**Product**
An AC servo motor with a built-in absolute encoder: 5 kW, 400 V class, 176 mm flange.

**Who needs it and why**
- Builders of machine tools, presses and handling lines, for feed and indexing axes.
- We build 10,000 a year on our own lines and will tool up for this size.

**Performance**
- 23.9 N m continuous at 2000 rpm, in 40 °C air, with no forced cooling.
- 71.6 N m peak; 3000 rpm top speed.
- Position to 22 bits per turn. Turns are counted with the drive off.
- Shaft load: 2058 N across, anywhere on the shaft's end, together with 980 N along it in either direction.
- Each shaft bearing: L10 life of at least 10,000 h at 2000 rpm under that load.

**Must fit**
- Machine face: 150 H7 register; four M12 socket-head screws on a 200 mm circle, fitted from the motor's side.
- Customer's hub: 35 mm bore, clamped without a key, up to 74 mm long. The shaft projects 79 mm from the mounting face.
- Room for an optional 40 x 60 x 7 oil seal.
- Power plug: MIL-DTL-5015 24-22, four contacts. Signal plug: shell 14, ten contacts. Both leave upward.
- Our servo amplifier: 380 to 480 V, 42 A peak. It can weaken the field, and it carries the overload protection. It supplies 5 V, a 3.6 V battery and an RS-485 line.

**Limits**
- At most 225 mm behind the mounting face.
- At most 170 mm from shaft axis to connector top, plugs off.
- At most 22 kg.

**Environment and service**
- IP67 with the plugs on, except at the shaft's passage.
- The encoder can be changed without opening the shaft bearings.
- No holding brake in this version.

The designer's answer:

**What the numbers ask**

23.9 N m at 2000 rpm is 5.0 kW. The peak is three times that, so the magnetic circuit has to carry short overloads while the surface sheds only the continuous loss. The hardest mechanical case is 2058 N at the very tip of a shaft that projects 79 mm.

I choose permanent magnets on the rotor. An induction rotor would make its losses in the place that cools worst, and no air is blown. With 113 mm over the magnets and a 75 mm stator stack, rated torque is 423 N at the rotor's surface. Spread over 0.027 m², that is 16 kPa, a moderate load for a self-cooled machine.

**Twelve teeth, ten poles**

The stator could be twelve separate T-shaped segments, which are easy to wind. At 150 sheets that means 1,800 loose pieces to align in each motor, unless the die interlocks them. I take a closed ring instead: 150 sheets of 0.5 mm M400-50A, bonded and needle-wound. The slots stay 4.2 mm open between liners; a winding trial must show that the needle passes.

Each tooth carries 37 turns of 1.5 mm wire, and four coils in series make a phase. 32.4 m of wire with a section of 1.77 mm² gives about 0.31 ohm. At 11 A the copper loses 3 x 11² x 0.31 = 113 W cold, and about 160 W at 130 °C. The coils lie directly on thin liners, and varnish fills the gaps, so the heat has a short way into the iron. The winding should still run near 130 °C on average. That is also the usual class limit of polyester film, and the hottest spots exceed it, so the liners are a class 155 laminate of aramid paper and polyester film.

I estimate 146 V between lines at 1000 rpm cold. That is 438 V at 3000 rpm, more than a 400 V supply gives, so the amplifier weakens the field above about 2600 rpm. With hot magnets I expect 24 N m at 11 A and the peak torque at 35 A, inside the 42 A available.

Twenty-four coil tails need connecting. Ten flat copper links and three lead terminals lie in grooves on the open rear face of one moulded ring, where every joint can be soldered and seen.

The rotor's flux is steady, so its 76 sheets are plain 1 mm DC01. With 12 slots and 10 poles, cogging repeats every 6 degrees. Two magnet rows 3 degrees apart cancel its main part. The sheet's nibs sit 1.5 degrees off symmetry with its stacking holes, so one sheet, turned over for the second row, gives the offset.

A 31 g magnet pulls outward with about 167 N at 3000 rpm. That puts 270 N in the glass band, or 24 MPa in its 37 x 0.3 mm section. The band leaves 0.7 mm of running clearance.

**A square body that lets four screws past**

A one-piece cast housing would need draft in a long bore that must grip the stator. I use a 92 mm length of 6063-T6 extrusion between two A380 die castings. Its section is a cross with R19 coves. An 18 mm M12 head clears the cove by 1.1 mm. Extrusion and die-casting tools both suit 10,000 a year.

The frame is shrunk on the stack with 0.22 mm of interference. At 180 °C its bore has grown by 0.62 mm, so it drops on freely. With the frame at 110 °C and the core at 115 °C, 0.06 mm remains. Over the thinnest wall, 4.5 mm, that is about 1.4 MPa of pressure. Peak torque needs 863 N at the joint, or 0.15 MPa with friction of 0.15.

The shrink fit also opens the frame's end seats by about 0.12 mm. I bore both seats in one chucking and turn the castings' spigots to the opened size, so nothing is machined after the stator is in.

Four M6 screws at each end close the body. At 6 kN each, on a 93.5 mm radius, friction holds 337 N m.

**The load at the shaft's tip**

The bearings' centres are 116 mm apart, and the tip is 98 mm ahead of the front one. The front bearing carries 2058 x 214 / 116 = 3.80 kN, plus 0.04 kN of rotor weight. A 6208, rated at about 32 kN, would last some 5,000 h. A 6308 at 42.3 kN gives about 11,000 h. The rear 6206, rated at 19.5 kN, carries 1.77 kN and also reaches about 11,000 h. Both have C3 clearance, and at the tip the thrust is too small beside the radial load to shorten the front one's life.

The front bearing locates the shaft, so heat hardly moves the customer's hub. The rear one floats under a 140 N wave washer. An aluminium seat would open 0.08 mm more than a 90 mm steel ring over 90 K, so the front bearing sits in a grey iron insert and the rear one in a steel liner.

A forward pull goes through the insert to four M5 screws, preloaded to about 12 kN against 1.12 kN of thrust and washer force. A rearward push goes from a circlip through the bearing to a lip in the flange.

The shaft is C45. At the 35 mm shoulder, bending is 2058 x 74 / 4209 = 36 MPa. The circlip groove sees 34 MPa. Even tripled for the notch, that is at most 109 MPa, against some 250 MPa that C45 endures in reversed bending.

**An encoder that follows the shaft**

A bare disc on the motor shaft would be shortest. But I estimate that the tail moves by up to 0.07 mm under full side load. At a 20 mm track radius that reads as 0.2 degrees, which makes 22 bits pointless. So the disc gets its own hub and two small 6802 bearings, and a spring-steel flexure stops the encoder's body from turning while it follows the tail. A small magnet on the hub awaits a battery-powered turn sensor, which isn't in the model yet.

One M4 screw holds the hub on the tail, and four M3 screws hold the flexure's feet. With the cover off and the plug pulled, a key reaches all five, and the shaft bearings stay shut. The new encoder's offset must then be stored.

**Cables and water**

The power receptacle's flange is 44.5 mm square, but the rear bracket is only 36 mm long. A die-cast pedestal overhangs it at both ends, which saves motor length and gives the leads room. The 2.5 mm² leads carry loose hairpins, so the receptacle can lie on its side while its cups are soldered. The signal harness has a loop that lets the cover come away before it is unplugged.

O-rings close the insert, both frame ends and the cover. Flat gaskets close the pedestal, both receptacles and a blanked brake port.

**Order of assembly**

1. Wind, connect and impregnate the stator, then shrink the frame on.
2. Fit the rear bracket with its liner, wave washer and earth lug.
3. Press the balanced rotor into the front bearing in the flange; fit circlip and insert from the front.
4. Guide this front end into the stator against the magnets' pull. It can crush fingers between flange and frame, so a guided press with two-hand control brings the two together.
5. Fit the pedestal, solder the receptacle, then fit the encoder and its cover.

**Check against the brief**

- 23.9 N m continuous: to be tested. The estimate is 24.0, almost no margin. Temperatures in 40 °C air must be worked out first; a shortfall needs a longer stack.
- 71.6 N m peak and 3000 rpm: to be tested; top speed depends on field weakening.
- 22 bits and turn counting: missed so far. The optical reader over the disc, the turn sensor over the magnet and their circuit must still be chosen and laid out, and then tested. The reader has 3 mm between disc and board, the turn sensor only 2 mm between magnet and board. The model doesn't have them.
- Shaft load and 10,000 h: life met, about 11,000 h in each bearing with the load at the tip. When hot, the aluminium flange opens about 0.1 mm round the iron insert, and friction under its screws holds only 0.15 x 12 = 1.8 kN of the 3.84 kN. So a firm seat when hot is missed: the insert needs a tighter fit in the flange or a stronger clamp before release.
- Register, M12 screws, hub, seal seat and plugs: met, with a 150 h7 pilot, 13.5 mm holes on a 200 mm circle, 74 mm of 35 mm shaft, a 60 x 7 mm seat, and 24-22 and shell 14 receptacles facing up. The 150 mm pilot doesn't enter the 114.3 mm register of other 176 mm flanges.
- Length: met, 202 of 225 mm. Connector top: met, 150.6 of 170 mm. Mass: met, about 20 of 22 kg.
- IP67: to be tested. The screw that clocks the stator goes through the frame's wall, and only thread lock seals it; if it leaks, the screw needs a sealed cap.
- Encoder change: met.

A heat run must show that the liners' class 155 is enough for the winding's hottest spots. The PBT end insulators, usually rated to about 140 °C, must change to a plastic such as PPS if they get hotter. No sensor sits in the winding, so its protection rests on the amplifier's overload model. Without power the shaft turns freely, so a raised load would drop. Any axis that can fall needs a spring-applied brake in the machine itself, and our manual must demand it.

design.py (build123d, millimetres) builds the pieces and their assembly, and ends with product, the parts list, where each made piece names the folder of its shop programs. Its other words: bodies: what moves as one, the first standing still; joins: how the copies of a body hold; joints: a tree, each at 0 in the pose drawn; flexible: thin and springy; cables: drawn only; order: each copy with the way it comes from, and how far; show: about six seconds of the product at work; stands: false if it is held, hung or bolted down; mounted: what a wall, door or bench holds; in_place: wound, tied or threaded where it sits; carries: the load of its use; yearly: how many are made in a year; spec: the ratings, loads, sizes and flows of such a product; drives: what moves each axis; tools: tool points with their payload. Part 1 of 2:

FILE: design.py
"""AC servo motor: 5 kW, 400 V, 2000 rpm, 176 mm flange, 22-bit absolute encoder.

Housings and shaft are drawn about the motor's axis: z runs rearward from the mounting face, y is up.
"""
import functools
import math

from build123d import *


# ---- Housing ----
SIDE = 176
HALF = SIDE / 2
CORNER_D = 228
ARM = 58  # half the width of the cross-shaped section's arms
COVE_R = 19
FLANGE_T = 16
FRAME_Z0, FRAME_Z1 = 24, 116
BRACKET_Z1 = 152
COVER_Z1 = 202
MOUNT_PCD, MOUNT_HOLE = 200, 13.5  # servo flange for four M12
PILOT_D, PILOT_H = 150, 4  # h7, for a 150 H7 register; it doesn't enter the 114.3 register of other 176 flanges
BORE_D, FRONT_SEAT_D = 166, 164  # the step between them stops the stator
SPIGOT_L, SPIGOT_PLAY, COVER_PLAY = 6, 0.02, 0.1  # H7/j6 where a spigot centres a bearing, H8/f7 under the cover
SEAT_SWELL = 0.12  # the stator's shrink fit opens both seats of the frame before the spigots slide in; the frame is drawn as bored
SPIGOT_D, FRONT_SPIGOT_D = BORE_D + SEAT_SWELL - SPIGOT_PLAY, FRONT_SEAT_D + SEAT_SWELL - SPIGOT_PLAY
ROOM_R, FRONT_ROOM_R = 80, 79.3  # room for the coil ends
TIE_R, TIE_ANGLE = 93.5, 30  # the M6 screws at both ends of the frame
NOTCH_W, NOTCH_Z = 18, 10.5
LUG_WALL, FLANGE_LAND, BRACKET_LAND = 1.8, 20, 42  # round and between the cored pockets in the joint faces
DOWEL_R, DOWEL_ANGLE, DOWEL_D, DOWEL_L = 99, 57.5, 4, 12
DOWEL_IN, DOWEL_SEAT, DOWEL_HOLE, DOWEL_HOLE_L = 7, 3.98, 4.2, 6.5
BARREL_R = 87.5  # floor of the frame's grooves
SIDE_GROOVE_Y, SIDE_GROOVE_W = 35.5, 11
TOP_GROOVE_X, TOP_GROOVE_W = (16, 26, 36), 6
SET_ANGLE, SET_Z, SET_D, SET_L = 157, 78, 3, 6  # set screw in the upper side groove
STOCK, SAND_STOCK = 0.5, 2  # on machined faces of die castings and of the sand casting
DRAFT, CORE_DRAFT = 1.2, 3
RIB_T, ROOT_R = 3.5, 0.8
ORING_CORD, ORING_DEPTH, ORING_W = 1.5, 1.15, 2
CLEAR = {3: 3.4, 4: 4.5, 5: 5.5, 6: 6.6}
PITCH = {3: 0.5, 4: 0.7, 5: 0.8, 6: 1}
TAP_L = {3: 6.6, 4: 9.5, 5: 9.5, 6: 15}  # depth of blind threads
WASHER_T = 1.6
LOCK = {3: (3.1, 5.6, 1), 4: (4.1, 7, 1.2)}  # DIN 7980 spring washers: bore, outside, thickness

# ---- Front bearing and its insert ----
INSERT_D, INSERT_Z1 = 121.5, 7
RECESS_D = 123
HUB_D, HUB_Z1 = 97, 27  # the insert's sleeve round the bearing
INSERT_SCREW_R, INSERT_SEAT_Z, INSERT_NOTCH_W, SPOT_FACE_D = 53, 2.5, 15, 12
POCKET_R0, POCKET_R1, POCKET_ANGLE, POCKET_DEPTH, POCKET_RIB = 35, 56, 30, 6.5, 4
SEAL_SEAT_D, SEAL_SEAT_Z = 60, 3  # takes the optional 40 x 60 x 7 oil seal
# 2058 N at the middle of the shaft's end puts 3130 N on the front bearing: L10 is 20000 h at 2000 rpm, and 11000 h with that load at the very tip
FRONT_BEARING, FRONT_BEARING_Z, ABUTMENT_D = (40, 90, 23), 7.5, 81  # 6308, C = 42.3 kN
LIP_Z0 = FRONT_BEARING_Z + FRONT_BEARING[2]
LIP_Z1, NEST_D, NEST_Z = LIP_Z0 + 3, FRONT_BEARING[1] + 0.4, HUB_Z1 + 0.5  # the flange's lip behind the outer ring
NIP = 0.15  # the insert's screws, at 3 N m, nip the outer ring (23 0/-0.12 wide) on the lip before the insert meets the flange
CLIP_ROOM_D, CLIP_ROOM_Z = 54, 5
HUB_ORING_Z = 11

# ---- Rear bracket ----
REAR_BEARING, REAR_BEARING_Z = (30, 62, 16), 127  # 6206
FLOOR_Z, BACK_WALL = 146, 5  # floor of the bearing bore
LINER_D, LINER_L = 68, 20
SHAFT_HOLE_D = 21
RIB_Z, RIB_ANGLES = 137, (20, 68, 160, 200, 248, 292, 340)
PEDESTAL_Z, PEDESTAL_W, PEDESTAL_H, SEAT_Y = 135.5, 51, 32, 87
STEP_W, STEP_H, STEP_OUT = 48, 17, 30.5
WELL_W, WELL_FLOOR, FOOT_HOLES, FOOT_W = 40, 3.5, (27, 15), 8
PORT_W, PORT_L, PORT_Z = 17, 22, 134  # way for the leads
POWER_FLANGE, POWER_HOLES, POWER_T, POWER_H = 44.5, 34.9, 4, 30  # flange and hole pattern of MIL-DTL-5015 shell 24
POWER_BACK_D, POWER_BACK_L, CONTACT_PITCH, CUP_L = 35, 10, 11, 17
BOSS_Y1 = 99.5
BLANK_X, BLANK_Z, BLANK_W, BLANK_L, BLANK_T, BLANK_HOLES = -49, 134, 17, 35, 2, 26
BRAKE_PORT_W, BRAKE_PORT_L, BRAKE_PORT_DEPTH = 8, 16, 4  # blind, since this motor has no brake
GASKET_T, GASKET_GAP = 1, 0.8
EARTH_R, EARTH_ANGLE, EARTH_Z, LUG_T, LUG_L, LUG_TURN = 55, 180, 136, 0.8, 15, 285
CRIMP_D, CRIMP_L, CRIMP_Z = 4.6, 7, 2.4  # barrel of a terminal for 2.5 mm2

# ---- Encoder and cover ----
COVER_D, COVER_BORE, COVER_RIM_D, COVER_RIM_T = 106, 100, 110, 5
COVER_WALL = 3
COVER_SCREW_R = 60
PAD_W, PAD_Y1 = 33, 55
SIGNAL_Z, SIGNAL_FLANGE, SIGNAL_HOLES, SIGNAL_T, SIGNAL_H = 186, 30, 23, 2.5, 18
SIGNAL_BACK_D, SIGNAL_BACK_L, SIGNAL_PORT_D = 15, 8, 16
ENCODER_BEARING, ENCODER_Z = (15, 24, 5), 160  # two 6802
PAIR_GAP = 3  # a wave washer between the outer rings preloads the pair back to back
BASE_D, BASE_NOSE_D, BASE_NOSE_L, BASE_CUP_D, BASE_L = 62, 38, 12, 47, 24
DISC_D, DISC_BORE, DISC_T, DISC_Z = 44, 22, 1, 20
DISC_PLAY = 0.3  # room to centre the track within 0.003 on the running hub before its adhesive is cured
COUNTER_D, COUNTER_BORE, COUNTER_T = 20, 12, 1
HUB_SEAT_Z = 15  # under the central screw
BOARD_T, BOARD_BORE, BOARD_SCREW_R, BOARD_HOLE = 1.6, 10, 27, 3.2
BOARD_SCREW_ANGLE, HEADER_Y, HEADER_PINS, HEADER_PITCH = 30, 17, 6, 2
BOARD_PIN_D, BOARD_PIN_L, BOARD_PIN_IN, BOARD_PIN_SEAT, BOARD_PIN_HOLE = 2, 6, 4, 1.98, 2.05  # two dowels put the sensor over its track
FLEX_T, FLEX_R, FLEX_W, FLEX_PLATE, FLEX_PLATE_R = 0.3, 1.2, 25, (64, 70), 18
FLEX_WINDOW, FLEX_WINDOW_R, FLEX_BAR_W, FLEX_EYE_D = (28, 41), 0.8, 1.8, 6.5
FLEX_LEG_X, FLEX_FOOT_X, FLEX_FOOT_Y, FLEX_END_X, FLEX_SCREW_Y = 35.5, 40, 9, 43.5, 15.5
FLEX_FEET = [(x * FLEX_FOOT_X, y * FLEX_FOOT_Y) for x in (1, -1) for y in (1, -1)]
FLEX_H = ENCODER_Z - BRACKET_Z1

# ---- Stator: 12 teeth, 4 x 37 turns a phase in star, 0.31 ohm; 146 V at 1000 rpm cold ----
# With the magnets at 115 C, 11 A gives 24 N m and 35 A the peak torque; the amplifier weakens the field above 2600 rpm
TEETH, STACK_Z0, STACK_L, STATOR_SHEET = 12, 34.5, 75, 0.5
STACK_MID, STACK_Z1 = STACK_Z0 + STACK_L / 2, STACK_Z0 + STACK_L
STATOR_SHEETS = round(STACK_L / STATOR_SHEET)
# The frame goes on at 180 C; with the frame at 110 C and the core at 115 C the fit is still 0.06 tight
STATOR_D, STATOR_BORE = BORE_D + 0.22, 115  # shrink fit
TOOTH_STEP = 360 / TEETH
STATOR_TURN = SET_ANGLE % TOOTH_STEP
INDEX_W, INDEX_X = 4, BARREL_R - SET_L  # a notch behind one tooth lines the sheets up, clocks the stack and takes the set screw's tip
TOOTH_W, YOKE_X, SHOE_X, SHOE_W, SHOE_ANGLE, SLOT_R = 15, 73, 59.3, 25, 20, 0.5
FILM_T, FILM_BACK, FILM_LIP, FILM_OVER = 0.25, 11.5, 6, 3  # a liner laps both end insulators at shoe, flank and yoke
FILM_L = STACK_L + 2 * FILM_OVER
BRIDGE_R, SEAT_T, SEAT_W, CHEEK_T, CHEEK_H, CHEEK_GAP = 1.5, 1.5, 36, 1.5, 12.5, 12  # end insulator
BRIDGE_H = FILM_OVER + BRIDGE_R
PEGS, PEG_HOLE, PEG_L = [(76, 3), (76, -3)], 2, 2.5
WIRE_D, WIRE_PITCH, LAYERS = 1.5, 1.6, (8, 7, 8, 7, 7)  # bare, over the enamel, and turns in each layer
WIRE_R = BRIDGE_R + WIRE_PITCH / 2
COIL_X, COIL_Y = YOKE_X - FILM_T - 0.1, TOOTH_W / 2 + FILM_T  # the coil lies on its liners, which carry its heat into the core
START_TAIL = Vector(74.6, -3.5)
END_TAIL = Vector(60.8, 13.3)
CARRIER_Z, CARRIER_D, CARRIER_BORE, CARRIER_T, CARRIER_WALL = 122.5, 157, 82, 3.5, 1.5
LINK_T, LINK_W, EYE_D, LINK_HOLE, LINK_PLAY = 0.8, 3.2, 4.4, 1.7, 0.4
LINK_Z = CARRIER_Z + CARRIER_WALL
TAIL_Z = LINK_Z + 2 * LINK_T
OUTER_TRACK_R, INNER_TRACK_R, STAR_TRACK_R = 68.5, 56, 50
LEAD_D, CORE_WIRE_D, LANE_R, LOOP_R = 3.2, 1.2, 46, 11
TERMINAL_L, TERMINAL_ARC, CHANNEL_ARC, FORK_ARC, LOOP_ARC = 11, 10, 17.5, 23, 45  # degrees from a phase's tail
FORK_T, FORK_W, FORK_H, FORK_PINCH = 1.6, 3.5, 4.5, 0.3

# ---- Rotor: 10 poles in two rows ----
SHAFT_D, SHAFT_OUT = 35, 79
CORE_D, CORE_BORE, ROTOR_SHEET = 105, 45, 1
SHOULDER_Z = -PILOT_H - 1  # a hub that is pushed home clears the insert
POLES, MAGNET_T, MAGNET_ARC, CROWN_R, SKEW, BAND_T, ROW_L = 10, 4, 33, 33, 3, 0.3, 38
PACK_SHEETS, CORE_Z1 = round(ROW_L / ROTOR_SHEET), STACK_Z0 + 2 * ROW_L
NIB_W, NIB_H = 2.6, 0.8  # between the magnets
STACKING_R, STACKING_D, STACKING_HOLES = 34, 6, 5
CROWN_X = CORE_D / 2 + MAGNET_T - CROWN_R
RING_D, RING_T, RING_LEAD = 78, 2.5, 0.6  # balance rings, spot drilled as each rotor needs
COLLAR_D, NECK_D, PASS_D, TAIL_D = 50, 37, 20, 10
TAIL_Z0, TAIL_Z1 = 155, 170
CENTRE_D, CENTRE_DRILL, CENTRE_L = 5.3, 2.5, 6  # DIN 332 A 2.5
K5, SHRINK = 0.012, 0.08  # oversize of bearing journals and of the core's seat
LABEL_T, WARNING_SIDE, LABEL_Z, RATING_SIZE = 0.1, 21, 70, (60, 40)


def polar(r, angle):
    return r * math.cos(math.radians(angle)), r * math.sin(math.radians(angle))


def lean(length, angle):
    return length * math.tan(math.radians(angle))


def broken(*corners):
    """A turned contour of (r, z) points; a third number chamfers that corner."""
    points = []
    for k, (r, z, *edge) in enumerate(corners):
        if edge:
            ways = [(Vector(corners[n % len(corners)][:2]) - Vector(r, z)).normalized() for n in (k - 1, k + 1)]
            points += [(r + way.X * edge[0], z + way.Y * edge[0]) for way in ways]
        else:
            points.append((r, z))
    return points


def profile(*corners, plane=Plane.XZ):
    """A closed sketch; a third number rounds that corner."""
    with BuildSketch(plane) as sketch:
        with BuildLine():
            Polyline(*[c[:2] for c in corners], close=True)
        make_face()
        for x, y, radius in (c for c in corners if len(c) == 3):
            fillet(sketch.vertices().sort_by_distance((x, y))[0], radius)
    return sketch.sketch


def sharp(sketch):
    """The corners of a sketch at which the edges aren't tangent."""
    corners = []
    for wire in sketch.wires():
        edges = wire.order_edges()
        corners += [b @ 0 for a, b in zip([edges[-1], *edges], edges) if (a % 1).get_angle(b % 0) > 5]
    return [v for v in sketch.vertices() if any((Vector(v) - corner).length < 1e-4 for corner in corners)]


def band(r0, r1, z0, z1):
    """Half section of a plain ring."""
    return profile((r0, z0), (r1, z0), (r1, z1), (r0, z1))


def oring_groove(bore, z):
    return band(bore / 2 - ORING_DEPTH, bore / 2 + 1, z - ORING_W / 2, z + ORING_W / 2)


def level(y, x=0, z=0):
    """A plane that looks up, at height y."""
    return Plane((x, y, z), x_dir=(1, 0, 0), z_dir=(0, 1, 0))


def forward(z):
    """A plane that looks toward the shaft's end; its y is the motor's -y."""
    return Plane((0, 0, z), x_dir=(1, 0, 0), z_dir=(0, 0, -1))


def drill_l(d):
    """Depth of the tap drill's full diameter."""
    return TAP_L[d] + 2 * PITCH[d]


def drilled(d, depth):
    """A blind hole under z = 0, with the drill's point."""
    with BuildPart() as hole:
        revolve(profile((0, 0), (d / 2, 0), (d / 2, -depth), (0, -depth - lean(d / 2, 31))), Axis.Z)
    return hole.part


def tapped(d):
    with BuildPart() as hole:
        add(drilled(d - PITCH[d], drill_l(d)))
        revolve(band(0, d / 2, -TAP_L[d], 0), Axis.Z)
    return hole.part


def cross_section(boss=False):
    """The body's section: a square whose corners are relieved for the mounting screws."""
    with BuildSketch() as sketch:
        Rectangle(SIDE, 2 * ARM)
        Rectangle(2 * ARM, SIDE)
        fillet(sketch.vertices().sort_by_distance((0, 0))[:4], COVE_R)
        if boss:
            with Locations((-ARM, HALF)):
                Rectangle(BLANK_W + 1, BOSS_Y1 + 1.1 - HALF, align=Align.MIN)
        fillet([v for v in sketch.vertices() if math.hypot(v.X, v.Y) > 104], 1.5)
    return sketch.sketch


def rib(r0, r1, z0, z1):
    """A drafted rib along x, from its root at z0 to its crest at z1."""
    root = RIB_T / 2 + lean(abs(z1 - z0), CORE_DRAFT)
    with BuildPart() as part:
        section = profile((-root, z0), (root, z0), (RIB_T / 2, z1, 1), (-RIB_T / 2, z1, 1), plane=Plane.YZ.offset(r0))
        extrude(section, r1 - r0, dir=(1, 0, 0))
    return part.part


def peg(d, z0, z1, draft=CORE_DRAFT, edge=1):
    """A drafted boss or core pin, d across at z0, with a rounded end at z1."""
    tip = d / 2 - lean(abs(z1 - z0), draft)
    with BuildPart() as part:
        revolve(profile((0, z0), (d / 2, z0), (tip, z1, edge), (0, z1)), Axis.Z)
    return part.part


def core_pin(d, z0, way):
    """The cored lead of a tapped hole."""
    return peg(d - PITCH[d] - 0.35, z0, z0 + way * 2 * d, 1.5, 0.5)


def lug_pockets(bore, land):
    """Pockets in a joint face, outside its O-ring, that bring lugs and coves down to the wall's thickness; they open into the frame's grooves"""
    with BuildSketch() as bosses:
        with Locations(Pos(*polar(TIE_R, TIE_ANGLE)) * Pos(-6, -6)):
            RectangleRounded(30, 30, 6, align=Align.MIN)
        with Locations(Pos(*polar(DOWEL_R, DOWEL_ANGLE)) * Pos(-3.5, -3.5)):
            RectangleRounded(20, 20, 3.5, align=Align.MIN)
        Rectangle(TIE_R, 2.5, rotation=TIE_ANGLE, align=(Align.MIN, Align.CENTER))
    with BuildSketch() as sketch:
        add(cross_section())
        offset(amount=-LUG_WALL, kind=Kind.INTERSECTION)
        Circle(bore / 2 + 1.2, mode=Mode.SUBTRACT)
        with PolarLocations(0, 4):
            add(bosses.sketch, mode=Mode.SUBTRACT)
            Rectangle(SIDE, land, align=(Align.MIN, Align.CENTER), mode=Mode.SUBTRACT)
        fillet(sharp(sketch.sketch), 1.2)
    return sketch.sketch


# ---------------------------------------------------------------- housings
FLANGE_FRONT = broken((RECESS_D / 2 - 2, -PILOT_H), (PILOT_D / 2, -PILOT_H, 0.5), (PILOT_D / 2, 0), (CORNER_D / 2 + 1, 0))
FLANGE_BORE = broken((RECESS_D / 2 + 1, -PILOT_H), (RECESS_D / 2, -PILOT_H, 0.3), (RECESS_D / 2, INSERT_Z1), (HUB_D / 2, INSERT_Z1, 0.8), (HUB_D / 2, NEST_Z),
                     (NEST_D / 2, NEST_Z, 0.5), (NEST_D / 2, LIP_Z0), (ABUTMENT_D / 2 - 1, LIP_Z0))[1:]
FLANGE_BACK = broken((FRONT_ROOM_R - 1, FRAME_Z0 + SPIGOT_L), (FRONT_SPIGOT_D / 2, FRAME_Z0 + SPIGOT_L, 0.5), (FRONT_SPIGOT_D / 2, FRAME_Z0), (107, FRAME_Z0))


@functools.cache
def flange_casting():
    back, end = FRAME_Z0 + STOCK, FRAME_Z0 + SPIGOT_L + STOCK
    nose = -PILOT_H - STOCK
    notches = [Rot(0, 0, 90 * k) * Pos(*polar(TIE_R, TIE_ANGLE)) * Pos(8, 0) for k in range(4)]
    with BuildPart() as pockets:
        extrude(Pos(0, 0, back) * lug_pockets(FRONT_SEAT_D, FLANGE_LAND), 5.5 - back, taper=1.5)
        with BuildSketch():
            with Locations(*notches):
                SlotCenterToCenter(16, NOTCH_W + 5)
            with PolarLocations(TIE_R - 8, 4, TIE_ANGLE):
                Rectangle(16, NOTCH_W)
        extrude(amount=NOTCH_Z + 3, taper=CORE_DRAFT, mode=Mode.SUBTRACT)
    with BuildSketch() as corners:
        with GridLocations(ARM + HALF - 2, ARM + HALF - 2, 2, 2):
            Rectangle(HALF - ARM - 3, HALF - ARM - 3)
        Circle(CORNER_D / 2 - 3, mode=Mode.INTERSECT)
        Circle(MOUNT_PCD / 2 - 2, mode=Mode.SUBTRACT)
        with PolarLocations(MOUNT_PCD / 2, 4, 45):
            Circle(10.5, mode=Mode.SUBTRACT)
            Rectangle(40, 18, mode=Mode.SUBTRACT)
        fillet(sharp(corners.sketch), 0.9)
    with BuildPart() as part:
        with BuildSketch(forward(FLANGE_T)) as plate:
            Rectangle(SIDE, SIDE)
            Circle(CORNER_D / 2, mode=Mode.INTERSECT)
            fillet(plate.vertices(), 5)
        extrude(amount=FLANGE_T + STOCK, taper=DRAFT)
        extrude(Pos(0, 0, FLANGE_T) * cross_section(), back - FLANGE_T, taper=DRAFT)
        revolve(profile((0, nose), (PILOT_D / 2 + 0.4, nose), (PILOT_D / 2 + 0.65, 0), (0, 0)), Axis.Z)
        revolve(profile((0, FRAME_Z0), (FRONT_SEAT_D / 2 + 0.65, FRAME_Z0), (FRONT_SEAT_D / 2 + 0.35, end), (0, end)), Axis.Z)
        # Hub with the lip behind the bearing
        recess, hub, nest, lip = RECESS_D / 2, HUB_D / 2, NEST_D / 2, ABUTMENT_D / 2
        revolve(band(0, recess, end, LIP_Z1), Axis.Z)
        # Stepped opening for the insert
        revolve(profile((0, nose), (recess - 0.3, nose), (recess - 0.8, INSERT_Z1 - STOCK, 1), (hub - 0.25, INSERT_Z1 - STOCK), (hub - 0.9, NEST_Z - STOCK, 1),
                        (nest - 0.3, NEST_Z - STOCK), (nest - 0.6, LIP_Z0 - STOCK, 1), (lip, LIP_Z0 - STOCK), (lip - 0.3, LIP_Z1), (0, LIP_Z1)), Axis.Z, mode=Mode.SUBTRACT)
        # Hollow back with eight ribs and four bosses
        revolve(profile((hub + 1, LIP_Z1), (52.5, NEST_Z + 2, 2), (53.2, 12, 1.5), (65.7, 12, 1.5), (66.2, 2.3, 1.2), (FRONT_ROOM_R - 0.6, 4, 1.2),
                        (FRONT_ROOM_R, LIP_Z1)), Axis.Z, mode=Mode.SUBTRACT)
        with PolarLocations(0, 8, 22.5):
            add(rib(51, FRONT_ROOM_R + 1, 2, 18) - Cylinder(64, 22, mode=Mode.PRIVATE))
        fillet(part.edges(Select.NEW), ROOT_R)
        with PolarLocations(INSERT_SCREW_R + 0.5, 4, 45):
            add(peg(10, 11, 21))
        with PolarLocations(INSERT_SCREW_R, 4, 45):
            add(core_pin(5, INSERT_Z1 - STOCK, 1), mode=Mode.SUBTRACT)
        # Pockets in the joint face and behind the corners
        add(pockets.part, mode=Mode.SUBTRACT)
        extrude(Pos(0, 0, FLANGE_T) * corners.sketch, 5.5 - FLANGE_T, taper=CORE_DRAFT, mode=Mode.SUBTRACT)
        # Notches for the screw heads
        with BuildSketch(Plane.XY.offset(-STOCK)):
            with Locations(*notches):
                SlotCenterToCenter(16, NOTCH_W)
        extrude(amount=NOTCH_Z + STOCK, taper=CORE_DRAFT, mode=Mode.SUBTRACT)
        with PolarLocations(MOUNT_PCD / 2, 4, 45):
            add(peg(MOUNT_HOLE - 0.5, -STOCK, FLANGE_T + 2, 2), mode=Mode.SUBTRACT)
        with PolarLocations(TIE_R, 4, TIE_ANGLE):
            add(peg(CLEAR[6] - 0.4, back, NOTCH_Z + 1.2, 2), mode=Mode.SUBTRACT)
    return part.part


def make_front_flange():
    with BuildPart() as part:
        add(flange_casting())
        revolve(profile(*FLANGE_FRONT, (FLANGE_FRONT[-1][0], -9), (FLANGE_FRONT[0][0], -9)), Axis.Z, mode=Mode.SUBTRACT)
        revolve(profile(*FLANGE_BORE, (0, FLANGE_BORE[-1][1]), (0, -PILOT_H)), Axis.Z, mode=Mode.SUBTRACT)
        revolve(profile(*FLANGE_BACK, (FLANGE_BACK[-1][0], 35), (FLANGE_BACK[0][0], 35)), Axis.Z, mode=Mode.SUBTRACT)
        revolve(oring_groove(FRONT_SEAT_D, FRAME_Z0 + SPIGOT_L / 2), Axis.Z, mode=Mode.SUBTRACT)
        with BuildSketch():
            with PolarLocations(MOUNT_PCD / 2, 4, 45):
                Circle(MOUNT_HOLE / 2)
            with PolarLocations(TIE_R, 4, TIE_ANGLE):
                Circle(CLEAR[6] / 2)
        extrude(amount=FRAME_Z0, mode=Mode.SUBTRACT)
        with Locations(forward(INSERT_Z1)), PolarLocations(INSERT_SCREW_R, 4, 45):
            add(tapped(5), mode=Mode.SUBTRACT)
        with Locations((*polar(DOWEL_R, DOWEL_ANGLE), FRAME_Z0)):
            add(drilled(DOWEL_HOLE, DOWEL_HOLE_L), mode=Mode.SUBTRACT)
    return part.part


INSERT_OUTSIDE = broken((FRONT_BEARING[1] / 2 - 4, HUB_Z1), ((HUB_D - SPIGOT_PLAY) / 2, HUB_Z1, 0.5), ((HUB_D - SPIGOT_PLAY) / 2, INSERT_Z1 - NIP), (INSERT_D / 2 + 3, INSERT_Z1 - NIP))
INSERT_BORE = broken((HUB_D / 2, HUB_Z1), (FRONT_BEARING[1] / 2, HUB_Z1, 0.5), (FRONT_BEARING[1] / 2, FRONT_BEARING_Z), (ABUTMENT_D / 2, FRONT_BEARING_Z),
                     (ABUTMENT_D / 2, FRONT_BEARING_Z - 1), (CLIP_ROOM_D / 2, FRONT_BEARING_Z - 1), (CLIP_ROOM_D / 2, CLIP_ROOM_Z),
                     (FRONT_BEARING[0] / 2 + 0.4, CLIP_ROOM_Z), (FRONT_BEARING[0] / 2 + 0.4, -1))[1:]
INSERT_RIM = broken((0, -PILOT_H), (INSERT_D / 2, -PILOT_H, 0.5), (INSERT_D / 2, INSERT_Z1 + 1))[1:]
INSERT_SEAT = broken((INSERT_D, -PILOT_H), (SEAL_SEAT_D / 2, -PILOT_H, 0.8), (SEAL_SEAT_D / 2, SEAL_SEAT_Z), (FRONT_BEARING[0] / 2 - 1, SEAL_SEAT_Z))[1:]


@functools.cache
def insert_casting():
    rim, hub, seat, bore = INSERT_D / 2, HUB_D / 2, SEAL_SEAT_D / 2, FRONT_BEARING[1] / 2
    parting, end = INSERT_Z1 + SAND_STOCK, HUB_Z1 + SAND_STOCK
    with BuildSketch() as pocket:
        Circle(POCKET_R1)
        Circle(POCKET_R0, mode=Mode.SUBTRACT)
        Polygon((POCKET_RIB, POCKET_RIB / 2), (70, POCKET_RIB / 2), polar(70, POCKET_ANGLE), align=None, mode=Mode.INTERSECT)
        fillet(pocket.vertices(), 2.5)
        mirror(about=Plane.XZ)
    with BuildPart() as notch:
        with BuildSketch(Plane.XY.offset(-PILOT_H)):
            SlotCenterToCenter(16, INSERT_NOTCH_W)
        extrude(amount=PILOT_H + INSERT_SEAT_Z - 1.5, taper=CORE_DRAFT)
        fillet(notch.edges().group_by(Axis.Z)[-1], 1)
    with BuildPart() as part:
        revolve(profile((seat - 1.5, -PILOT_H), (rim + 1.5, -PILOT_H), (rim + 2, parting), (hub + 2.2, parting, 3), (hub + 1.5, end), (bore - 1.5, end),
                        (bore - 2.3, parting + 1.5, 3), (18.5, parting + 1.5), (18, parting), (18.5, SEAL_SEAT_Z - 2), (seat - 2, SEAL_SEAT_Z - 2, 3)), Axis.Z)
        with BuildSketch(Plane.XY.offset(-PILOT_H)):
            with PolarLocations(0, 4):
                add(pocket.sketch)
        extrude(amount=POCKET_DEPTH, taper=6, mode=Mode.SUBTRACT)
        fillet(part.edges().filter_by_position(Axis.Z, POCKET_DEPTH - PILOT_H - 0.001, POCKET_DEPTH - PILOT_H + 0.001).filter_by(Plane.XY), 1.5)
        with PolarLocations(INSERT_SCREW_R + 8, 4, 45):
            add(notch.part, mode=Mode.SUBTRACT)
    return part.part


def make_bearing_insert():
    with BuildPart() as part:
        add(insert_casting())
        revolve(profile(*INSERT_OUTSIDE, (INSERT_OUTSIDE[-1][0], 35), (INSERT_OUTSIDE[0][0], 35)), Axis.Z, mode=Mode.SUBTRACT)
        revolve(profile(*INSERT_BORE, (0, -1), (0, HUB_Z1)), Axis.Z, mode=Mode.SUBTRACT)
        revolve(profile(*INSERT_RIM, (70, INSERT_Z1 + 1), (70, -PILOT_H)), Axis.Z, mode=Mode.SUBTRACT)
        revolve(profile(*INSERT_SEAT, (INSERT_SEAT[-1][0], -PILOT_H)), Axis.Z, mode=Mode.SUBTRACT)
        revolve(oring_groove(HUB_D, HUB_ORING_Z), Axis.Z, mode=Mode.SUBTRACT)
        with Locations(forward(-PILOT_H)), PolarLocations(INSERT_SCREW_R, 4, 45):
            CounterBoreHole(CLEAR[5] / 2, SPOT_FACE_D / 2, PILOT_H + INSERT_SEAT_Z, PILOT_H + INSERT_Z1)
    return part.part


@functools.cache
def frame_section():
    """Outline of the extrusion."""
    with BuildSketch() as grooves:
        with GridLocations(SIDE, 2 * SIDE_GROOVE_Y, 2, 2):
            Rectangle(40, SIDE_GROOVE_W)
        for x in TOP_GROOVE_X:
            with GridLocations(2 * x, SIDE, 2, 2):
                Rectangle(TOP_GROOVE_W, 40)
        Circle(BARREL_R, mode=Mode.SUBTRACT)
    with BuildSketch() as sketch:
        add(cross_section())
        add(grooves.sketch, mode=Mode.SUBTRACT)
        fillet([v for v in sketch.vertices() if abs(v.Y) < ARM - 10], 1.2)
        fillet([v for v in sketch.vertices() if abs(v.X) < ARM - 10], 0.6)
    return sketch.sketch


FRAME_LEAD = 1
SET_PLACE = Rot(0, 0, SET_ANGLE) * Pos(BARREL_R, 0, SET_Z) * Rot(0, 90, 0)
# Both seats and the stator's bore are cut in one chucking, and not again once the stator is shrunk in
FRAME_BORE = broken((HALF, FRAME_Z1), (BORE_D / 2, FRAME_Z1, FRAME_LEAD), (BORE_D / 2, STACK_Z0), (FRONT_SEAT_D / 2, STACK_Z0), (FRONT_SEAT_D / 2, FRAME_Z0, FRAME_LEAD),
                    (HALF, FRAME_Z0))[1:-1]


def make_frame():
    with BuildPart() as part:
        extrude(Pos(0, 0, FRAME_Z0) * frame_section(), FRAME_Z1 - FRAME_Z0)
        revolve(profile((0, FRAME_Z1), *FRAME_BORE, (0, FRAME_Z0)), Axis.Z, mode=Mode.SUBTRACT)
        with Locations(SET_PLACE):
            Hole(SET_D / 2, SET_L)
        for z, turn in ((FRAME_Z0, 180), (FRAME_Z1, 0)):
            with Locations((0, 0, z)), PolarLocations(TIE_R, 4, TIE_ANGLE):
                add(tapped(6), rotation=(turn, 0, 0), mode=Mode.SUBTRACT)
            with Locations((*polar(DOWEL_R, DOWEL_ANGLE), z)):
                add(drilled(DOWEL_SEAT, DOWEL_IN + 1), rotation=(turn, 0, 0), mode=Mode.SUBTRACT)
    return part.part


BRACKET_Z0 = FRAME_Z1 - SPIGOT_L
LINER_Z = FLOOR_Z - LINER_L
BRACKET_FRONT = broken((ROOM_R - 1, BRACKET_Z0), (SPIGOT_D / 2, BRACKET_Z0, 0.5), (SPIGOT_D / 2, FRAME_Z1), (118, FRAME_Z1))
BRACKET_BORE = broken((42, LINER_Z), (LINER_D / 2, LINER_Z, 0.5), (LINER_D / 2, FLOOR_Z), (SHAFT_HOLE_D / 2, FLOOR_Z, 0.5), (SHAFT_HOLE_D / 2, BRACKET_Z1 + 2))
BRACKET_BACK = broken((44, BRACKET_Z1 + SPIGOT_L), ((COVER_BORE - COVER_PLAY) / 2, BRACKET_Z1 + SPIGOT_L, 0.5), ((COVER_BORE - COVER_PLAY) / 2, BRACKET_Z1), (68, BRACKET_Z1))


@functools.cache
def bracket_room():
    """The bracket's hollow round its bearing hub"""
    mouth, hub, back = BRACKET_Z0 - STOCK, LINER_Z - STOCK, BRACKET_Z1 - BACK_WALL
    with BuildPart() as part:
        revolve(profile((0, mouth), (ROOM_R + 0.2, mouth), (ROOM_R - 0.6, back, 1.2), (38.8, back, 1.5), (38.2, hub), (LINER_D / 2 - 0.25, hub),
                        (LINER_D / 2 - 0.8, FLOOR_Z - STOCK, 1), (SHAFT_HOLE_D / 2 - 0.3, FLOOR_Z - STOCK), (SHAFT_HOLE_D / 2 - 0.7, BRACKET_Z1), (0, BRACKET_Z1)), Axis.Z)
        # Ribs, and bosses for the cover's screws and the earth screw
        with Locations(*[Rot(0, 0, angle) for angle in RIB_ANGLES]):
            add(rib(36.5, ROOM_R + 1, back + 1, RIB_Z + 1), mode=Mode.SUBTRACT)
        fillet(part.edges(Select.NEW), ROOT_R)
        with PolarLocations(COVER_SCREW_R, 4, 45):
            add(peg(9.5, back + 1, RIB_Z), mode=Mode.SUBTRACT)
        fillet(part.edges(Select.NEW), ROOT_R)
        with Locations(polar(EARTH_R, EARTH_ANGLE)):
            add(peg(10, back + 1, EARTH_Z, 2, 0.5), mode=Mode.SUBTRACT)
        fillet(part.edges(Select.NEW), ROOT_R)
    return part.part


def lead_port():
    """The leads' way from the bracket up into the pedestal"""
    with BuildPart() as part:
        with BuildSketch(level(HALF + 1, 0, PORT_Z)):
            RectangleRounded(PORT_W, PORT_L, 4)
        extrude(amount=-13, taper=2)
    return part.part


@functools.cache
def bracket_casting():
    mouth, face, end = BRACKET_Z0 - STOCK, FRAME_Z1 - STOCK, BRACKET_Z1 + SPIGOT_L + STOCK
    with BuildPart() as part:
        extrude(Pos(0, 0, face) * cross_section(boss=True), BRACKET_Z1 - face, taper=DRAFT)
        # Spigots for the frame and the cover
        revolve(profile((0, mouth), (BORE_D / 2 + 0.35, mouth), (BORE_D / 2 + 0.65, FRAME_Z1), (0, FRAME_Z1)), Axis.Z)
        seat = COVER_BORE / 2
        revolve(profile((46, BRACKET_Z1), (67, BRACKET_Z1), (66.5, BRACKET_Z1 + STOCK), (seat + 0.65, BRACKET_Z1 + STOCK), (seat + 0.35, end), (46.4, end)), Axis.Z)
        add([bracket_room(), lead_port()], mode=Mode.SUBTRACT)
        with PolarLocations(COVER_SCREW_R, 4, 45):
            add(core_pin(4, BRACKET_Z1 + STOCK, -1), mode=Mode.SUBTRACT)
        with Locations(polar(EARTH_R, EARTH_ANGLE)):
            add(core_pin(4, EARTH_Z, 1), mode=Mode.SUBTRACT)
        # Cored lugs, screw holes and brake boss
        extrude(Pos(0, 0, face) * lug_pockets(BORE_D, BRACKET_LAND), FLOOR_Z - face, taper=DRAFT, mode=Mode.SUBTRACT)
        with PolarLocations(TIE_R, 4, TIE_ANGLE):
            add([peg(CLEAR[6] - 0.3, face, PORT_Z - 1, 1.5), peg(CLEAR[6] - 0.3, BRACKET_Z1, PORT_Z + 0.5, 1.5)], mode=Mode.SUBTRACT)
        with BuildSketch(Plane.XY.offset(BRACKET_Z1)):
            with Locations((BLANK_X, HALF + 2.5)):
                RectangleRounded(12, 6.5, 2.5)
        extrude(amount=FRAME_Z1 + 2.5 - BRACKET_Z1, taper=DRAFT, mode=Mode.SUBTRACT)
    return part.part


def make_rear_bracket():
    with BuildPart() as part:
        add(bracket_casting())
        revolve(profile(*BRACKET_FRONT, (BRACKET_FRONT[-1][0], 105), (BRACKET_FRONT[0][0], 105)), Axis.Z, mode=Mode.SUBTRACT)
        revolve(profile(*BRACKET_BORE, (0, BRACKET_Z1 + 2), (0, FRAME_Z1), (BRACKET_BORE[0][0], FRAME_Z1)), Axis.Z, mode=Mode.SUBTRACT)
        revolve(profile(*BRACKET_BACK, (BRACKET_BACK[-1][0], 165), (BRACKET_BACK[0][0], 165)), Axis.Z, mode=Mode.SUBTRACT)
        revolve(oring_groove(BORE_D, FRAME_Z1 - SPIGOT_L / 2), Axis.Z, mode=Mode.SUBTRACT)
        revolve(oring_groove(COVER_BORE, BRACKET_Z1 + SPIGOT_L / 2), Axis.Z, mode=Mode.SUBTRACT)
        with Locations((0, 0, BRACKET_Z1)):
            with PolarLocations(TIE_R, 4, TIE_ANGLE):
                Hole(CLEAR[6] / 2, BRACKET_Z1 - FRAME_Z1)
            with PolarLocations(COVER_SCREW_R, 4, 45):
                add(tapped(4), mode=Mode.SUBTRACT)
            with Locations(*FLEX_FEET):
                add(tapped(3), mode=Mode.SUBTRACT)
        with Locations((*polar(EARTH_R, EARTH_ANGLE), EARTH_Z)):
            add(tapped(4), rotation=(180, 0, 0), mode=Mode.SUBTRACT)
        with Locations((*polar(DOWEL_R, DOWEL_ANGLE), FRAME_Z1)):
            add(drilled(DOWEL_HOLE, DOWEL_HOLE_L), rotation=(180, 0, 0), mode=Mode.SUBTRACT)
        # Seat of the pedestal
        with Locations(level(SEAT_Y, 0, PORT_Z)):
            Box(PEDESTAL_W + 1, PEDESTAL_W, 2, align=(Align.CENTER, Align.CENTER, Align.MIN), mode=Mode.SUBTRACT)
        with Locations(level(SEAT_Y, 0, PEDESTAL_Z)), GridLocations(*FOOT_HOLES, 2, 2):
            Hole(2, 10)
        # Seat of the blanking plate
        with Locations(level(BOSS_Y1, BLANK_X, BLANK_Z)):
            Box(20, BLANK_L + 4, 2, align=(Align.CENTER, Align.CENTER, Align.MIN), mode=Mode.SUBTRACT)
            with GridLocations(0, BLANK_HOLES, 1, 2):
                Hole(1.5, 8)
        with BuildSketch(level(BOSS_Y1, BLANK_X, BLANK_Z)):
            SlotOverall(BRAKE_PORT_L, BRAKE_PORT_W, rotation=90)
        extrude(amount=-BRAKE_PORT_DEPTH, mode=Mode.SUBTRACT)
    return part.part


PORT_OFFSET = PEDESTAL_Z - PORT_Z


def pedestal_relief():
    """The front edge stands clear of the frame."""
    overhang = PEDESTAL_Z - FRAME_Z1
    with BuildPart() as part:
        extrude(profile((overhang - 1.5, 0), (overhang - 0.5, 1), (PEDESTAL_W, 1), (PEDESTAL_W, 0), plane=Plane.YZ), PEDESTAL_W, both=True)
    return part.part


@functools.cache
def pedestal_casting():
    """Stands on z = 0, with +y toward the flange."""
    top = PEDESTAL_H + STOCK
    with BuildSketch() as well:
        Rectangle(WELL_W, POWER_HOLES - 9)
        Rectangle(POWER_HOLES - 9, WELL_W)
        fillet(well.vertices().sort_by_distance((0, 0))[:4], 4)
        fillet(sharp(well.sketch), 2)
    with BuildPart() as part:
        with BuildSketch():
            RectangleRounded(PEDESTAL_W, PEDESTAL_W, 3.5)
        extrude(amount=top, taper=2)
        with BuildSketch():
            RectangleRounded(STEP_W, STEP_OUT, 1.5, align=(Align.CENTER, Align.MAX))
        extrude(amount=STEP_H, taper=2)
        add(pedestal_relief(), mode=Mode.SUBTRACT)
        # Two rails, each under two screws, take the pull of the cable and set the gasket's squeeze
        with BuildSketch(forward(0)):
            with GridLocations(FOOT_HOLES[0], 0, 2, 1):
                SlotCenterToCenter(FOOT_HOLES[1], FOOT_W, rotation=90)
        extrude(amount=GASKET_GAP, taper=CORE_DRAFT)
        # Cored step, well, port and cored corners
        with BuildSketch():
            with Locations((0, 4.7 - STEP_OUT)):
                RectangleRounded(STEP_W - 7, 4.5, 2)
        extrude(amount=STEP_H - 3, taper=2.5, mode=Mode.SUBTRACT)
        extrude(Pos(0, 0, top) * well.sketch, WELL_FLOOR - top, taper=1.5, mode=Mode.SUBTRACT)
        fillet(part.edges().filter_by_position(Axis.Z, WELL_FLOOR - 0.01, WELL_FLOOR + 0.01), 0.8)
        with BuildSketch():
            with Locations((0, PORT_OFFSET)):
                RectangleRounded(PORT_W, PORT_L, 4)
        extrude(amount=WELL_FLOOR, taper=-4, mode=Mode.SUBTRACT)
        with GridLocations(POWER_HOLES, POWER_HOLES, 2, 2):
            add([core_pin(4, top, -1), peg(7, 0, 18, 2.5)], mode=Mode.SUBTRACT)
    return part.part


def make_connector_pedestal():
    with BuildPart() as part:
        add(pedestal_casting())
        split(bisect_by=Plane.XY.offset(PEDESTAL_H), keep=Keep.BOTTOM)
        with Locations((0, 0, PEDESTAL_H)), GridLocations(POWER_HOLES, POWER_HOLES, 2, 2):
            add(tapped(4), mode=Mode.SUBTRACT)
        with GridLocations(*FOOT_HOLES, 2, 2):
            Hole(CLEAR[4] / 2, WELL_FLOOR)
    return part.part


def make_pedestal_gasket():
    with BuildPart() as part:
        with BuildSketch():
            RectangleRounded(BRACKET_LAND + 1, BRACKET_Z1 - FRAME_Z1 - 3, 3)
            with Locations((0, -PORT_OFFSET)):
                RectangleRounded(*(pitch + FOOT_W + 0.6 for pitch in FOOT_HOLES), FOOT_W / 2 + 0.3, mode=Mode.SUBTRACT)
        extrude(amount=GASKET_T)
    return part.part


LINER_OD, LINER_ID, LINER_EDGE = LINER_D + 0.08, REAR_BEARING[1] + 0.05, 0.6  # pressing closes the bore by 0.025; the outer ring still slides


def make_bearing_liner():
    with BuildPart() as part:
        revolve(band(LINER_ID / 2, LINER_OD / 2, 0, LINER_L), Axis.Z)
        chamfer(part.edges().filter_by(GeomType.CIRCLE), LINER_EDGE)
    return part.part


COVER_SEAT = broken((COVER_SCREW_R + 8, BRACKET_Z1), (COVER_BORE / 2, BRACKET_Z1, 1), (COVER_BORE / 2, BRACKET_Z1 + SPIGOT_L + 1), (COVER_BORE / 2 - 1.5, BRACKET_Z1 + SPIGOT_L + 2.5))


@functools.cache
def cover_casting():
    mouth, roof = BRACKET_Z1 - STOCK, COVER_Z1 - COVER_WALL
    with BuildPart() as part:
        with BuildSketch(Plane.XY.offset(mouth)) as cup:
            Circle(COVER_D / 2)
            Rectangle(PAD_W + 2, PAD_Y1 + 1.4, align=(Align.CENTER, Align.MIN))
            fillet(cup.vertices().filter_by_position(Axis.Y, 10, COVER_D), 2.5)
        extrude(amount=COVER_Z1 - mouth, taper=DRAFT)
        fillet(part.edges().group_by(Axis.Z)[-1], 1)
        with BuildSketch(Plane.XY.offset(mouth)) as rim:
            Circle(COVER_RIM_D / 2)
            with PolarLocations(COVER_SCREW_R - 5, 4, 45):
                SlotCenterToCenter(10, 12)
        extrude(amount=COVER_RIM_T + STOCK, taper=2.5)
        add(peg(COVER_BORE - 0.6, mouth, roof, 1, 1), mode=Mode.SUBTRACT)
        # Two rails take the receptacle's screws
        with Locations((-SIGNAL_HOLES / 2, 48.3), (SIGNAL_HOLES / 2, 48.3)):
            add(peg(6.2, roof + 1, SIGNAL_Z - 15.5, 0.8))
    return part.part


def make_encoder_cover():
    with BuildPart() as part:
        add(cover_casting())
        revolve(profile(*COVER_SEAT, (0, COVER_SEAT[-1][1]), (0, FLOOR_Z), (COVER_SEAT[0][0], FLOOR_Z)), Axis.Z, mode=Mode.SUBTRACT)
        with Locations((0, 0, BRACKET_Z1)), PolarLocations(COVER_SCREW_R, 4, 45):
            Hole(CLEAR[4] / 2)
        with Locations(level(PAD_Y1, 0, SIGNAL_Z)):
            Box(PAD_W + 4, 80, 3, align=(Align.CENTER, Align.CENTER, Align.MIN), mode=Mode.SUBTRACT)
            Hole(SIGNAL_PORT_D / 2, 15)
            with GridLocations(SIGNAL_HOLES, SIGNAL_HOLES, 2, 2):
                add(tapped(3), mode=Mode.SUBTRACT)
    return part.part


def blank_outline():
    with BuildSketch() as sketch:
        RectangleRounded(BLANK_W, BLANK_L, 1.5)
        with GridLocations(0, BLANK_HOLES, 1, 2):
            Circle(CLEAR[3] / 2, mode=Mode.SUBTRACT)
    return sketch.sketch


def make_blanking_plate():
    with BuildPart() as part:
        extrude(blank_outline(), BLANK_T)
    return part.part


def make_blanking_gasket():
    with BuildPart() as part:
        with BuildSketch():
            add(blank_outline())
            SlotOverall(BRAKE_PORT_L, BRAKE_PORT_W, rotation=90, mode=Mode.SUBTRACT)
        extrude(amount=GASKET_T)
    return part.part


def square_gasket(side, holes, screw, bore):
    with BuildPart() as part:
        with BuildSketch():
            RectangleRounded(side, side, 3)
            Circle(bore / 2, mode=Mode.SUBTRACT)
            with GridLocations(holes, holes, 2, 2):
                Circle(CLEAR[screw] / 2, mode=Mode.SUBTRACT)
        extrude(amount=GASKET_T)
    return part.part


def make_power_gasket():
    return square_gasket(POWER_FLANGE, POWER_HOLES, 4, POWER_BACK_D + 1)


def make_signal_gasket():
    return square_gasket(SIGNAL_FLANGE, SIGNAL_HOLES, 3, SIGNAL_PORT_D)


def make_heat_label():
    with BuildPart() as part:
        with BuildSketch() as sketch:
            RegularPolygon(WARNING_SIDE / math.sqrt(3), 3, rotation=90)
            fillet(sketch.vertices(), 0.8)
        extrude(amount=LABEL_T)
    return part.part


def make_rating_label():
    with BuildPart() as part:
        with BuildSketch():
            RectangleRounded(*RATING_SIZE, 2)
        extrude(amount=LABEL_T)
    return part.part


# ---------------------------------------------------------------- stator
def slot_outline():
    """The slot between the tooth on +x and the next one, open to the bore."""
    middle, flank, tip = 180 / TEETH, TOOTH_W / 2, SHOE_W / 2
    side = [(STATOR_BORE / 2 - 3, tip), (SHOE_X - lean(tip - flank, SHOE_ANGLE), tip), (SHOE_X, flank, SLOT_R), (YOKE_X, flank, SLOT_R)]
    other = [(*tuple(Vector(x, -y).rotate(Axis.Z, 2 * middle))[:2], *r) for x, y, *r in reversed(side)]
    return profile(*side, (YOKE_X, lean(YOKE_X, middle)), *other, plane=Plane.XY)


def make_stator_lamination():
    with BuildPart() as part:
        with BuildSketch():
            Circle(STATOR_D / 2)
            Circle(STATOR_BORE / 2, mode=Mode.SUBTRACT)
            with PolarLocations(0, TEETH):
                add(slot_outline(), mode=Mode.SUBTRACT)
            with PolarLocations(0, TEETH), Locations(*PEGS):
                Circle(PEG_HOLE / 2, mode=Mode.SUBTRACT)
            with PolarLocations(INDEX_X, 1, SET_ANGLE - STATOR_TURN):
                Rectangle(INDEX_W, INDEX_W, align=(Align.MIN, Align.CENTER), mode=Mode.SUBTRACT)
        extrude(amount=STATOR_SHEET)
    return part.part


def make_slot_liner():
    flank, t = TOOTH_W / 2, FILM_T
    lip = Vector(SHOE_X, flank) + Vector(polar(FILM_LIP, 90 + SHOE_ANGLE))
    edge = lip + Vector(polar(t, SHOE_ANGLE))
    with BuildPart() as part:
        extrude(profile((lip.X, lip.Y), (SHOE_X, flank, SLOT_R), (YOKE_X, flank, SLOT_R), (YOKE_X, flank + FILM_BACK), (YOKE_X - t, flank + FILM_BACK),
                        (YOKE_X - t, flank + t, SLOT_R - t), (SHOE_X + lean(t, 45 - SHOE_ANGLE / 2), flank + t, SLOT_R - t), (edge.X, edge.Y), plane=Plane.XY),
                FILM_L / 2, both=True)
    return part.part


def make_end_insulator():
    """Pegged on a tooth's end face, z = 0. It carries the tooth's outline on, so that the liners lap it; three cheeks hold the coil."""
    flank, bore = TOOTH_W / 2, STATOR_BORE / 2 + 0.1
    with BuildPart() as part:
        with BuildSketch():
            Circle(CARRIER_D / 2)
            with Locations((YOKE_X, 0)):
                Rectangle(10, SEAT_W, align=(Align.MIN, Align.CENTER), mode=Mode.INTERSECT)
        extrude(amount=SEAT_T)
        bridge = profile((-flank, 0), (flank, 0), (flank, BRIDGE_H, BRIDGE_R), (-flank, BRIDGE_H, BRIDGE_R), plane=Plane.YZ.offset(SHOE_X - 1))
        extrude(bridge, YOKE_X - SHOE_X + 2, dir=(1, 0, 0))
        with BuildSketch():
            tip = SHOE_X - lean(SHOE_W / 2 - flank, SHOE_ANGLE)
            Polygon((0, -SHOE_W / 2), (tip, -SHOE_W / 2), (SHOE_X, -flank), (SHOE_X, flank), (tip, SHOE_W / 2), (0, SHOE_W / 2), align=None)
            Circle(bore, mode=Mode.SUBTRACT)
            # The first turn enters between the outer cheeks, over the bridge
            with Locations((YOKE_X + CHEEK_T / 2, 0)), GridLocations(0, (SEAT_W + CHEEK_GAP) / 2, 1, 2):
                Rectangle(CHEEK_T, (SEAT_W - CHEEK_GAP) / 2)
        extrude(amount=CHEEK_H, taper=0.6)
        # The bridge is cored from below
        with BuildSketch():
            with Locations(((SHOE_X + YOKE_X) / 2, 0)), GridLocations(0, flank - 1, 1, 2):
                RectangleRounded(YOKE_X - SHOE_X - 2, flank - 3, 1)
        extrude(amount=BRIDGE_H - 2, taper=2, mode=Mode.SUBTRACT)
        with Locations(*PEGS):
            add(peg(PEG_HOLE - 0.1, 0, -PEG_L, 1, 0.4))
    return part.part

def make_coil():
    """Five nested layers round the tooth on +x, with both tails; z = 0 is the stack's middle. The turns are one body"""
    face, wire = STACK_L / 2, WIRE_PITCH / 2
    ledge, skin = (COIL_Y + WIRE_PITCH * (1 + k * math.sin(math.radians(60))) for k in (len(LAYERS) - 2, len(LAYERS) - 1))
    inner, last = COIL_X - LAYERS[0] * WIRE_PITCH, COIL_X - LAYERS[-1] * WIRE_PITCH
    ridges = [(last + (k + share) * WIRE_PITCH, skin - dip) for k in range(LAYERS[-1]) for share, dip in ((0.3, 0), (0.7, 0), (1, 0.4))]
    with BuildSketch(Plane.YZ.offset(COIL_X - wire)) as track:
        RectangleRounded(2 * (COIL_Y + wire), 2 * (face + BRIDGE_H + wire), WIRE_R)
    with BuildLine() as entry:
        over = face + BRIDGE_H + wire + 0.1
        FilletPolyline((COIL_X - 2, START_TAIL.Y, over), (START_TAIL.X, START_TAIL.Y, over), (START_TAIL.X, START_TAIL.Y, TAIL_Z - STACK_MID), radius=WIRE_R)
    with BuildPart() as part:
        sweep(profile((inner, COIL_Y), (inner, ledge), (last, ledge), *ridges, (COIL_X, COIL_Y), plane=Plane.XY), track.sketch.wire())
        with BuildSketch(Plane(entry.line @ 0, z_dir=entry.line % 0)):
            Circle(WIRE_D / 2)
        sweep(path=entry.wire())
        with Locations((END_TAIL.X, END_TAIL.Y, face)):
            Cylinder(WIRE_D / 2, TAIL_Z - STACK_Z1, align=(Align.CENTER, Align.CENTER, Align.MIN))
    return part.part


START_ANGLE, END_ANGLE = (math.degrees(math.atan2(tail.Y, tail.X)) for tail in (START_TAIL, END_TAIL))
STAR_TEETH, PHASE_TEETH, LEAD_TEETH = (0, 4, 8), (1, 7), (6, -2, 2)
# Links as (arcs, spokes, eyes): arcs (radius, from, to), spokes (at, radius, radius), eyes (radius, at); angles are counted in teeth. No link crosses another
COIL_LINK = [(START_TAIL.length, 0, 1)], [], [(START_TAIL.length, k) for k in (0, 1)]
PHASE_LINK = ([(OUTER_TRACK_R, 1, 4.5), (INNER_TRACK_R, 4.5, 7)],
              [(1, END_TAIL.length, OUTER_TRACK_R), (4.5, INNER_TRACK_R, OUTER_TRACK_R), (7, INNER_TRACK_R, END_TAIL.length)], [(END_TAIL.length, k) for k in PHASE_TEETH])
STAR_LINK = [(STAR_TRACK_R, 0, 8)], [(k, STAR_TRACK_R, END_TAIL.length) for k in STAR_TEETH], [(END_TAIL.length, k) for k in STAR_TEETH]
# Leads U, V and W: the angle of the tail, and the way round in which the lead leaves it, away from the port
LEADS = [(STATOR_TURN + END_ANGLE + tooth * TOOTH_STEP, sense) for tooth, sense in zip(LEAD_TEETH, (1, -1, -1))]


def eyes(link):
    return [polar(r, tooth * TOOTH_STEP) for r, tooth in link[2]]


def link_outline(link, play=0):
    arcs, spokes, _ = link
    with BuildSketch() as sketch:
        for r, first, last in arcs:
            with BuildLine(mode=Mode.PRIVATE):
                arc = CenterArc((0, 0), r, first * TOOTH_STEP, (last - first) * TOOTH_STEP)
            SlotArc(arc, LINK_W + play)
        for tooth, r0, r1 in spokes:
            with PolarLocations((r0 + r1) / 2, 1, tooth * TOOTH_STEP):
                SlotCenterToCenter(r1 - r0, LINK_W + play)
        with Locations(*eyes(link)):
            Circle((EYE_D + play) / 2)
    return sketch.sketch


def copper_link(link):
    with BuildPart() as part:
        with BuildSketch():
            add(link_outline(link))
            with Locations(*eyes(link)):
                Circle(LINK_HOLE / 2, mode=Mode.SUBTRACT)
        extrude(amount=LINK_T)
    return part.part


def make_coil_link():
    return copper_link(COIL_LINK)


def make_phase_link():
    return copper_link(PHASE_LINK)


def make_star_link():
    return copper_link(STAR_LINK)


CARRIER_SKIRT = CARRIER_Z - STACK_Z1 - SEAT_T
FUNNEL_D = 4


def make_link_carrier():
    """All links and terminals lie in grooves of its rear face, where they are soldered in the open; funnels lead the tails in.

    Its skirt is centred by the end insulators' cheeks, and its web keeps the leads off the rotor.
    """
    r0, r1, wall = CARRIER_BORE / 2, CARRIER_D / 2, CARRIER_WALL
    with BuildPart() as funnel:
        revolve(profile((0, 0), (FUNNEL_D / 2, 0), (LINK_HOLE / 2, wall - 0.4), (LINK_HOLE / 2, wall), (0, wall)), Axis.Z)
    with BuildPart() as part:
        revolve(profile((r0, 0), (r1 - wall, 0), (r1 - wall + 0.2, -CARRIER_SKIRT), (r1 - 0.2, -CARRIER_SKIRT), (r1, 0), (r1 - 0.05, CARRIER_T),
                        (r0 + wall + 0.2, CARRIER_T), (r0 + wall + 0.1, CARRIER_T + 1.5), (r0 + 0.15, CARRIER_T + 1.5)), Axis.Z)
        with BuildSketch(Plane.XY.offset(wall)):
            with PolarLocations(0, TEETH // 2, START_ANGLE):
                add(link_outline(COIL_LINK, LINK_PLAY))
            with PolarLocations(0, 3, END_ANGLE):
                add(link_outline(PHASE_LINK, LINK_PLAY))
            add(link_outline(STAR_LINK, LINK_PLAY), rotation=END_ANGLE)
            for tail, sense in LEADS:
                with BuildLine(mode=Mode.PRIVATE):
                    channel = CenterArc((0, 0), END_TAIL.length, tail - STATOR_TURN + min(0, sense * CHANNEL_ARC), CHANNEL_ARC)
                SlotArc(channel, CRIMP_D + 2 * LINK_PLAY)
        extrude(amount=CARRIER_T - wall, mode=Mode.SUBTRACT)
        with PolarLocations(0, TEETH), Locations(START_TAIL, END_TAIL):
            add(funnel.part, mode=Mode.SUBTRACT)
        # A fork grips each lead behind its terminal
        with BuildSketch(Plane.XY.offset(CARRIER_T)):
            for tail, sense in LEADS:
                with PolarLocations(END_TAIL.length, 1, tail - STATOR_TURN + sense * FORK_ARC), GridLocations(LEAD_D - FORK_PINCH + FORK_T, 0, 2, 1):
                    RectangleRounded(FORK_T, FORK_W, 0.6)
        extrude(amount=FORK_H, taper=1)
    return part.part


# ---------------------------------------------------------------- rotor
COLLAR_Z1 = STACK_Z0 - RING_T
# Steps from the drive end: diameter, rear end, ground or not
SHAFT_STEPS = [(SHAFT_D, SHOULDER_Z, True), (FRONT_BEARING[0] + K5, LIP_Z0, True), (COLLAR_D, COLLAR_Z1, False), (CORE_BORE + SHRINK, CORE_Z1 + RING_T + 1, True),
               (NECK_D, REAR_BEARING_Z, False), (REAR_BEARING[0] + K5, REAR_BEARING_Z + REAR_BEARING[2] + 1, True), (PASS_D, TAIL_Z0, False), (TAIL_D - 0.02, TAIL_Z1, True)]
SHAFT_EDGE = 0.5
SHAFT_CLIP = 37.5, 1.75, 1.85  # DIN 471 40: groove diameter, clip thickness, groove width
HUB_CLIP = 14.3, 1, 1.1  # DIN 471 15


def shaft_contour(stock=0):
    """From the drive end to the tail, with stock on the ground diameters."""
    corners, z0, before = [(0, -SHAFT_OUT)], -SHAFT_OUT, 0
    for d, z1, ground in SHAFT_STEPS:
        r = d / 2 + stock * ground
        if before:
            corners.append((before, z0, SHAFT_EDGE) if before > r else (before, z0))
        corners.append((r, z0, SHAFT_EDGE) if r > before else (r, z0))
        z0, before = z1, r
    return broken(*corners, (before, z0, SHAFT_EDGE), (0, z0))


def make_shaft():
    with BuildPart() as part:
        revolve(profile(*shaft_contour()), Axis.Z)
        revolve(band(SHAFT_CLIP[0] / 2, COLLAR_D / 2, FRONT_BEARING_Z - SHAFT_CLIP[2], FRONT_BEARING_Z), Axis.Z, mode=Mode.SUBTRACT)
        with Locations(forward(-SHAFT_OUT)):
            add(drilled(CENTRE_DRILL, CENTRE_L), mode=Mode.SUBTRACT)
        with Locations((0, 0, TAIL_Z1)):
            add(tapped(4), mode=Mode.SUBTRACT)
        with Locations(forward(-SHAFT_OUT), Plane.XY.offset(TAIL_Z1)):
            Cone(0, CENTRE_D / 2, lean(CENTRE_D / 2, 60), align=(Align.CENTER, Align.CENTER, Align.MAX), mode=Mode.SUBTRACT)
    return part.part


def make_rotor_lamination():
    """Nibs seat the magnets. They stand half the skew off the stacking holes, so the second pack, turned over on the same pins, gives the whole skew."""
    with BuildPart() as part:
        with BuildSketch():
            Circle(CORE_D / 2)
            with PolarLocations(CORE_D / 2, POLES, 180 / POLES - SKEW / 2):
                RectangleRounded(2 * NIB_H, NIB_W, 0.4)
            Circle(CORE_BORE / 2, mode=Mode.SUBTRACT)
            with PolarLocations(STACKING_R, STACKING_HOLES):
                Circle(STACKING_D / 2, mode=Mode.SUBTRACT)
        extrude(amount=ROTOR_SHEET)
    return part.part


def make_balance_ring():
    with BuildPart() as part:
        revolve(band(CORE_BORE / 2, RING_D / 2, 0, RING_T), Axis.Z)
        chamfer(part.edges().group_by(Axis.Z)[0].filter_by(GeomType.CIRCLE).sort_by(SortBy.RADIUS)[0], RING_LEAD)
    return part.part


def make_magnet():
    with BuildPart() as part:
        with BuildSketch():
            with Locations(Pos(CROWN_X, 0) * Rot(0, 0, 180)):
                Circle(CROWN_R)
            Polygon((0, 0), polar(70, -MAGNET_ARC / 2), polar(70, MAGNET_ARC / 2), align=None, mode=Mode.INTERSECT)
            Circle(CORE_D / 2, mode=Mode.SUBTRACT)
        extrude(amount=ROW_L)
    return part.part


def make_retaining_band():
    """Glass tape, drawn taut from crown to crown."""
    with BuildPart() as part:
        for over, mode in ((BAND_T, Mode.ADD), (0, Mode.SUBTRACT)):
            with BuildSketch():
                RegularPolygon(CROWN_X, POLES)
                offset(amount=CROWN_R + over)
            extrude(amount=ROW_L - 1, mode=mode)
    return part.part


# ---------------------------------------------------------------- encoder, z = 0 at the base's front face
PAIR_PITCH, PAIR_L = ENCODER_BEARING[2] + PAIR_GAP, 2 * ENCODER_BEARING[2] + PAIR_GAP
